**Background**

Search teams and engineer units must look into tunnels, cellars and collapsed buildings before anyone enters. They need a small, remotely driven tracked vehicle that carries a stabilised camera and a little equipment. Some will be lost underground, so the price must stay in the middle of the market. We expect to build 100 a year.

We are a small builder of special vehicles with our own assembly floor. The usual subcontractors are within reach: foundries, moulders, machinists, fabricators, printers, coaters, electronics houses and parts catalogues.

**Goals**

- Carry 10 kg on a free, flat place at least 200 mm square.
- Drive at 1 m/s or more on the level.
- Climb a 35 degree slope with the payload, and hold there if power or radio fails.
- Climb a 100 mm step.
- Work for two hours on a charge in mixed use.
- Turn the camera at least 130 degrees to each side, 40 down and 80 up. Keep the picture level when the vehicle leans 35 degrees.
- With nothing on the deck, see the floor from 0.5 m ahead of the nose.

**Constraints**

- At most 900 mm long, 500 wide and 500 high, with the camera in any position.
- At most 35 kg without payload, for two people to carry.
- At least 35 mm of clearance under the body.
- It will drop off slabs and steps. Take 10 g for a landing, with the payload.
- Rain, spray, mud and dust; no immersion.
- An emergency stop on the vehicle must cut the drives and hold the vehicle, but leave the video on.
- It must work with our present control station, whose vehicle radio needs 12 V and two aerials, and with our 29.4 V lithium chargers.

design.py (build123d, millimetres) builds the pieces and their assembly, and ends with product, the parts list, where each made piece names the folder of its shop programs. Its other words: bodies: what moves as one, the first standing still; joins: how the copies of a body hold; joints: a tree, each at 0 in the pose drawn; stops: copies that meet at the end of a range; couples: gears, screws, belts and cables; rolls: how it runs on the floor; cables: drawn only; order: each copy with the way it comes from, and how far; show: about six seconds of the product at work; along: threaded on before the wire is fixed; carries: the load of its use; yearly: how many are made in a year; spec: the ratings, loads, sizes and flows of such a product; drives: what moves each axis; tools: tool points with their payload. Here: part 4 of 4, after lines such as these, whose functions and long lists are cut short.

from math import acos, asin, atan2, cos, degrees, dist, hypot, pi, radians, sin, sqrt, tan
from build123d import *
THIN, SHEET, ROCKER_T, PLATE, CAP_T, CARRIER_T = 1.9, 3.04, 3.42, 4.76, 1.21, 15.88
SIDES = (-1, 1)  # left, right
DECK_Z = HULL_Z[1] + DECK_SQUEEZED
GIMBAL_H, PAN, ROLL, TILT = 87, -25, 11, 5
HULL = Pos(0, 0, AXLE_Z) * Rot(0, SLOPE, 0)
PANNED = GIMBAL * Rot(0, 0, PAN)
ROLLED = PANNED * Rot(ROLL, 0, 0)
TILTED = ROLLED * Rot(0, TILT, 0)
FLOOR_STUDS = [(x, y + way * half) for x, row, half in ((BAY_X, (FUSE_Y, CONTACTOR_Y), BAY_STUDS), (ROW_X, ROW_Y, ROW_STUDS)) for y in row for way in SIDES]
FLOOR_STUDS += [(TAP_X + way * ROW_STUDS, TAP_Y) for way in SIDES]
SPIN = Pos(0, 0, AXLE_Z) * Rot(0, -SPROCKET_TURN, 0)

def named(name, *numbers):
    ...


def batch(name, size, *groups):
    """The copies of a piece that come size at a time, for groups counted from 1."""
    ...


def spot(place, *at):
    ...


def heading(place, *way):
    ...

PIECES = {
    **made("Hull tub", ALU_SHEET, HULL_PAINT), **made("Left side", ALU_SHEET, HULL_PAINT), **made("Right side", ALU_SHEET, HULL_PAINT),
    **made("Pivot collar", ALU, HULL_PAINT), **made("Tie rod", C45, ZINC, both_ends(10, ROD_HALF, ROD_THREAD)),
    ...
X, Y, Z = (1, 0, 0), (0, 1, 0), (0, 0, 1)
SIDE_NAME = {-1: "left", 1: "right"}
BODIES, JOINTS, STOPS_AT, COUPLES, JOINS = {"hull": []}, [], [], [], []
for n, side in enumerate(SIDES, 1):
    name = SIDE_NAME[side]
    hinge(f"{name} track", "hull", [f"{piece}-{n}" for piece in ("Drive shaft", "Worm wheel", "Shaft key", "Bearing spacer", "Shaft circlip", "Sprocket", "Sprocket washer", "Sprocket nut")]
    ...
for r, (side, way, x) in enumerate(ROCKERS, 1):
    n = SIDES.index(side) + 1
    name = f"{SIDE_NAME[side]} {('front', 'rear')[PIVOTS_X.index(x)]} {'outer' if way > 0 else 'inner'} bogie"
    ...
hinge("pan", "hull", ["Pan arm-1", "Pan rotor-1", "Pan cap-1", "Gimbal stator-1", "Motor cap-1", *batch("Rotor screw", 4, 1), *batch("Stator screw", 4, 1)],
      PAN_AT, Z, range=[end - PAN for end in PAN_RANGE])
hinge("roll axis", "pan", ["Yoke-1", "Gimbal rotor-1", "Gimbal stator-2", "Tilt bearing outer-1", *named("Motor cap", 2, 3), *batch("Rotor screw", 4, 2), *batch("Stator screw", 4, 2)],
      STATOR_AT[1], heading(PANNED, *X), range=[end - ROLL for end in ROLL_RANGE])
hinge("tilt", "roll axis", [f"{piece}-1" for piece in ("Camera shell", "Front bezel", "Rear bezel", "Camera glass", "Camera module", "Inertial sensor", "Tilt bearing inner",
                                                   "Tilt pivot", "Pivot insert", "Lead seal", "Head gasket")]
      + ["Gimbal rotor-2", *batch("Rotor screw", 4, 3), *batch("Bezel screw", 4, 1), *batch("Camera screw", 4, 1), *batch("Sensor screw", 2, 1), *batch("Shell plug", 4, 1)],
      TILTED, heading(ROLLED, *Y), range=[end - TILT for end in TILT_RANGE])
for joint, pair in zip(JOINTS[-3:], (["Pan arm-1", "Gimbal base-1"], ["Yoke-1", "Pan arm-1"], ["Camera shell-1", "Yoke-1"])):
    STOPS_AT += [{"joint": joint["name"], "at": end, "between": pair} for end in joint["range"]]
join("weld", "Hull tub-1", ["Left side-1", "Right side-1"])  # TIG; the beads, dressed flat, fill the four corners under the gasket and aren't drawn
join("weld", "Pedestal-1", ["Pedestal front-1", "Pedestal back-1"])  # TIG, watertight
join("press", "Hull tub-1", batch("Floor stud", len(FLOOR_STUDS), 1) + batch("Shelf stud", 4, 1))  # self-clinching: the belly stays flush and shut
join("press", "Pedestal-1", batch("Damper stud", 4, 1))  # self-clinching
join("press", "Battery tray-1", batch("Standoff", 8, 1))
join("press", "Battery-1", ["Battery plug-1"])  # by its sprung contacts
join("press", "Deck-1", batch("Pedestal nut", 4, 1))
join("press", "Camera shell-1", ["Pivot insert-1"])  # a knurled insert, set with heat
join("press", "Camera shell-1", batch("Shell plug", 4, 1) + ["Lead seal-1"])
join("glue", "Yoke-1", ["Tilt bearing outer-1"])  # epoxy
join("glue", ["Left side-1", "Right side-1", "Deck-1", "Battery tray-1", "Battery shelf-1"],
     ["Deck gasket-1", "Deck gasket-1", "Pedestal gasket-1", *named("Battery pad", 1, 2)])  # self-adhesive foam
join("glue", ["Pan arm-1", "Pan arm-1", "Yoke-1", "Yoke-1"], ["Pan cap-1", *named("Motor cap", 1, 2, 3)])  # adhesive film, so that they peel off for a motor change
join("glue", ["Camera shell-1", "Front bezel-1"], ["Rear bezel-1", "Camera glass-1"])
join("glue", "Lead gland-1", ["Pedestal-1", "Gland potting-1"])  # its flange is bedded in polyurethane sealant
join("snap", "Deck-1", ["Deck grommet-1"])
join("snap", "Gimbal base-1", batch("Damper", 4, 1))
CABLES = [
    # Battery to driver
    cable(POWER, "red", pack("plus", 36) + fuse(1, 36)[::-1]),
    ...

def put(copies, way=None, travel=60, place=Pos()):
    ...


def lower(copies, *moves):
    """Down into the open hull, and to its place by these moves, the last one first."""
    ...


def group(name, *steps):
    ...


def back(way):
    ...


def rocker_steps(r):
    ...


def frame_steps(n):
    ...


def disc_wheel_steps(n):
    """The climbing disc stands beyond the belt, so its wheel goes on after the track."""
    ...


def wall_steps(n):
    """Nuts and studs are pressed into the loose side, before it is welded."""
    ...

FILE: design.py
def drive_steps(n):
    """The motor's spigot finds the gearbox through the wall; the hull is still empty, so a driver on an extension lies beside the motor."""
    out = (0, SIDES[n - 1], 0)
    return [put(f"Gearbox gasket-{n}", X, 20, HULL), put([f"Gearbox housing-{n}", f"Worm wheel-{n}", f"Worm-{n}"], X, 60, HULL),
            lower([f"Drive motor-{n}", f"Drive rotor-{n}", f"Motor brake-{n}", f"Encoder-{n}"], (-55, 0, 0)), put(batch("Motor screw", 4, n), back(X), 160, HULL),
            group(f"shaft {n}", put(f"Drive shaft-{n}"), put([f"Drive bearing inner-{2 * n}", f"Drive bearing outer-{2 * n}"], back(out), 125),
                  put(f"Bearing spacer-{n}", back(out), 115), put([f"Drive bearing inner-{2 * n - 1}", f"Drive bearing outer-{2 * n - 1}"], back(out), 90),
                  put(f"Shaft circlip-{n}", back(out), 80)),
            group(f"drive {n}", put(f"Bearing housing-{n}"), put(f"@shaft {n}", back(out), 130), put(f"Housing circlip-{n}", back(out), 80),
                  put(f"Shaft seal-{n}", out, 70), put(f"Shaft key-{n}", Z, 20, SPIN)),
            put(f"@drive {n}", out, 80)]


def side_steps(n):
    """Inner rockers, frame and outer rockers slide onto the tie rods' ends, between shims that take up the welded hull's width."""
    out, r = (0, SIDES[n - 1], 0), 4 * n - 3
    return [put(named("Pivot shim", r + 1, r + 3), out, 140), *rocker_steps(r + 1), *rocker_steps(r + 3), *frame_steps(n), put(f"@frame {n}", out, 150),
            put(batch("Housing screw", 4, n), out, 30), put(batch("Plate nut", 4, n), out, 130), *rocker_steps(r), *rocker_steps(r + 2),
            put(named("Pivot shim", r, r + 2), out, 25), *[put(batch(piece, 2, n), out, 25) for piece in ("Pivot washer", "Pivot nut")],
            put(f"Sprocket-{n}", out), put(f"Sprocket washer-{n}", out), put(f"Sprocket nut-{n}", out)]

GIMBAL_STEPS = [
    group("head", put("Camera shell-1"), put("Pivot insert-1", Y, 20, TILTED), put("Rear bezel-1", X, 20, TILTED),
          put(["Gimbal stator-2", "Gimbal rotor-2"], back(Y), 20, TILTED), put(batch("Rotor screw", 4, 3), Y, 90, TILTED),
          put(batch("Shell plug", 4, 1), Y, 20, TILTED), {"put": ["Lead seal-1"], "path": [heading(TILTED, 0, 20, 0), heading(TILTED, -50, 0, 0)]},
          put("Inertial sensor-1", back(X), 70, TILTED), put(batch("Sensor screw", 2, 1), back(X), 70, TILTED),
          group("bezel", put("Front bezel-1"), put("Camera glass-1", back(X), 20, TILTED), put("Camera module-1", X, 30, TILTED), put(batch("Camera screw", 4, 1), X, 20, TILTED)),
          put("Head gasket-1", back(X), 20, TILTED), put("@bezel", back(X), 30, TILTED), put(batch("Bezel screw", 4, 1), back(X), 20, TILTED)),
    group("gimbal", put("Gimbal base-1"), put(batch("Damper", 4, 1), back(Z), 20), put(["Pan stator-1", "Pan rotor-1"], Z), put(batch("Base screw", 4, 1), back(Z)), put("Pan arm-1", Z),
          put(batch("Rotor screw", 4, 1), Z, 20), put("Pan cap-1", Z, 20),
          group("yoke", put("Yoke-1"), put(["Gimbal stator-1", "Gimbal rotor-1"], X, 20, ROLLED), put(batch("Rotor screw", 4, 2), back(X), 20, ROLLED)),
          put("@yoke", back(X), 30, PANNED), put(batch("Stator screw", 4, 1), X, 20, PANNED), put("@head", back(X), 70, ROLLED),
          put(batch("Stator screw", 4, 2), back(Y), 20, ROLLED), put(["Tilt bearing outer-1", "Tilt bearing inner-1"], Y, 20, ROLLED), put("Tilt pivot-1", Y, 20, ROLLED),
          put("Motor cap-1", X, 20, PANNED), put("Motor cap-2", back(Y), 20, ROLLED), put("Motor cap-3", Y, 20, ROLLED)),
]

# The tie rods' nuts take 10 N m against the rods' shoulders, so they can't lock the rockers; a 10 g landing bends a rod with 225 MPa.
# Every screw into metal is set in threadlocker, and those through the pedestal and the camera's shell are bedded in sealant.
# The battery comes out upward: deck off, its plug, and the tray's four nuts.
ORDER = [
    put("Hull tub-1"), put(batch("Floor stud", len(FLOOR_STUDS), 1) + batch("Shelf stud", 4, 1), back(Z), 30, HULL), *wall_steps(1), *wall_steps(2),
    *drive_steps(1), *drive_steps(2), put(batch("Tie rod", 2, 1), Y, 460), *side_steps(1), *side_steps(2),
    {"put": ["Track-1", "Track-2"], "in_place": "wound"},  # endless belts, worked over the wheels from the side with the tensioners slack
    *disc_wheel_steps(1), *disc_wheel_steps(2),
    lower(["Fuse holder-1", "Contactor-1"], (0, 0, 30), (30, 0, 0)), lower(["Board fuse holder-1", "Charge fuse holder-1", "Charge diode-1", "Precharge fuse holder-1"]),
    lower(batch("Floor nut", len(FLOOR_STUDS), 1)), put("Main switch-1", back(X), 30, HULL), lower("Main switch nut-1", (45, 0, 0)), lower("Main switch contacts-1", (25, 0, 0)),
    lower("Charge socket-1", (40, 0, 0)), put("Charge socket nut-1", back(X), 20, HULL), put("Socket cap-1", back(X), 20, HULL),
    lower(batch("Shelf spacer", 4, 1)), lower("Battery shelf-1"), lower("Battery pad-2"), lower("Battery-1"),
    group("tray", put("Battery tray-1"), put(batch("Standoff", 8, 1), back(Z), 15, HULL), put("Battery pad-1", back(Z), 90, HULL),
          put(["Control board-1", "Motor driver-1"], Z, 20, HULL), put(batch("Board screw", 8, 1), Z, 30, HULL)),
    lower("@tray"), lower(batch("Tray nut", 4, 1)), lower("Battery plug-1"), put("Deck gasket-1", Z, 20, HULL), put(batch("Gasket limiter", 10, 1), Z, 20, HULL),
    group("pedestal", put("Pedestal-1"), put(batch("Damper stud", 4, 1), back(Z), 30), put("Pedestal front-1", back(X), 20), put("Pedestal back-1", X, 20),
          put("Lead gland-1", Z, 20), put("Aerial socket-1", Y, 20), put("Aerial socket-2", back(Y), 20),
          put("Aerial nut-1", back(Y), 20), put("Aerial nut-2", Y, 20), put("Damper frame-1", Z, 30), put(batch("Damper sleeve", 4, 1), Z, 30),
          put(["Radio-1", "Gimbal controller-1"], back(Z), 80), put(batch("Unit screw", 4, 1), back(X), 20), put(batch("Unit screw", 4, 2), X, 20),
          put("Stop button-1", Y, 30), *[{"put": [f"Stop button {part}-1"], "path": [(0, -20, 0), (0, 0, -80)]} for part in ("nut", "contacts")],
          *GIMBAL_STEPS, put("@gimbal", Z, 30), *[put(batch(piece, 4, 1), Z, 8) for piece in ("Damper washer", "Damper nut")],
          {"put": ["Gland potting-1"], "in_place": "poured"}),
    group("deck", put("Deck-1"), put(batch("Pedestal nut", 4, 1), back(Z), 15, HULL), put("Deck grommet-1", Z, 20, HULL)),
    put("@deck", Z, 30, HULL), put(batch("Lashing rail", 2, 1), Z, 20, HULL), put(batch("Deck screw", 10, 1), Z, 25, HULL),
    put("Pedestal gasket-1", Z, 20, HULL), put(batch("Foot limiter", 4, 1), Z, 20, HULL), put("@pedestal", Z, 30, HULL), put(batch("Pedestal screw", 4, 1), Z, 15, HULL),
    put("Aerial-1", back(Y), 20), put("Aerial-2", Y, 20),
]

product = {
    "name": "Tracked reconnaissance robot",
    "yearly": 100,
    "pieces": PIECES,
    "bodies": BODIES,
    "joins": JOINS,
    "joints": JOINTS,
    "stops": STOPS_AT,
    "couples": COUPLES,
    "rolls": {"along": back(X), "wheels": [[f"{SIDE_NAME[side]} track", f"Sprocket-{n}"] for n, side in enumerate(SIDES, 1)]},
    # Track drives: 0.64 N m x 20 x 0.72 = 9 N m at 150 rpm, which is 1.24 m/s; the driver's limit of 25 A gives the peak, under the gearbox's 25 N m.
    # The worm doesn't lock itself: parked on 35 degrees with the payload, it turns the motor with 0.26 N m, and the 1 N m brake holds that.
    "drives": [
        *[{"joint": f"{SIDE_NAME[side]} track", "by": [f"Drive motor-{n}", f"Drive rotor-{n}"], "rated": 9, "peak": 21, "speed": 900, "brake": True}
          for n, side in enumerate(SIDES, 1)],
        {"joint": "pan", "by": ["Pan stator-1", "Pan rotor-1"], "rated": 0.06, "peak": 0.1, "speed": 60},
        {"joint": "roll axis", "by": ["Gimbal stator-1", "Gimbal rotor-1"], "rated": 0.03, "peak": 0.05, "speed": 60},
        {"joint": "tilt", "by": ["Gimbal stator-2", "Gimbal rotor-2"], "rated": 0.03, "peak": 0.05, "speed": 60},
    ],
    "tools": [{"on": "Deck-1", "at": spot(HULL, -380, 0, DECK_Z + SHEET), "payload_kg": 10}],
    "carries": [{"on": ["Deck-1"], "newtons": 100}],
    # Rails:
    #   25.2 V, 50 A: battery > plug > 50 A fuse > main switch > contactor > motor driver > battery minus (6 mm2).
    #   25.2 V, 3 A: main switch > 5 A fuse > control board; its return goes to the driver's minus.
    #   Precharge, 0.6 A at most: control board > 2 A fuse > the contactor's output stud, so the bus can't feed a fault in that lead or its plug.
    #   12 V, 2 A: converter on the control board > radio (0.5 A), gimbal controller with its motors and the camera (0.8 A).
    #   5 V, 0.5 A: converter on the control board > microcontroller, both encoders, the thermistors, the driver's inputs.
    #   Charging, 29.4 V, 4 A: socket > blocking diode > 5 A fuse > 50 A fuse > battery, so the socket's contacts are dead.
    # Drive motors: one driver channel each, 10.5 A rated and limited to 25 A, two 4 mm2 leads; encoder and thermistor go to the board's encoder plugs.
    # Contactor: the board's coil plug. It closes once 47 ohm on the board have charged the driver to within 3 V, which the driver reports.
    # Brakes: 0.33 A each from the board's brake plugs, on a transistor of their own. They open after the motors hold and close before these let go.
    # Stop button: in series with coil, brakes and precharge; the board also closes the brakes 0.5 s after the link is lost. The video stays on.
    # Gimbal motors with their encoders, inertial sensor and camera: from the gimbal controller through the hollow shafts; the video goes on to the radio.
    # Heat leaves by the motors' flanges, the gearboxes and the aluminium hull. The rated torque is for climbs of some minutes:
    # the board lowers the current when the pack reaches 50 C or a motor 100 C.
    "cables": CABLES,
    "order": ORDER,
    "show": [
        {"move": {"roll": 400, "pan": -PAN, "roll axis": -ROLL}, "seconds": 1.5},
        {"move": {"pan": 150, "tilt": 40}, "seconds": 1.5},
        {"move": {"pan": -90, "tilt": -25, "roll axis": -35}, "seconds": 2},
        {"move": {"roll": 900, "pan": 0, "tilt": 0, "roll axis": 0}, "seconds": 1.5},
    ],
    "spec": {"grams": 27000, "volts": 25.2},
}
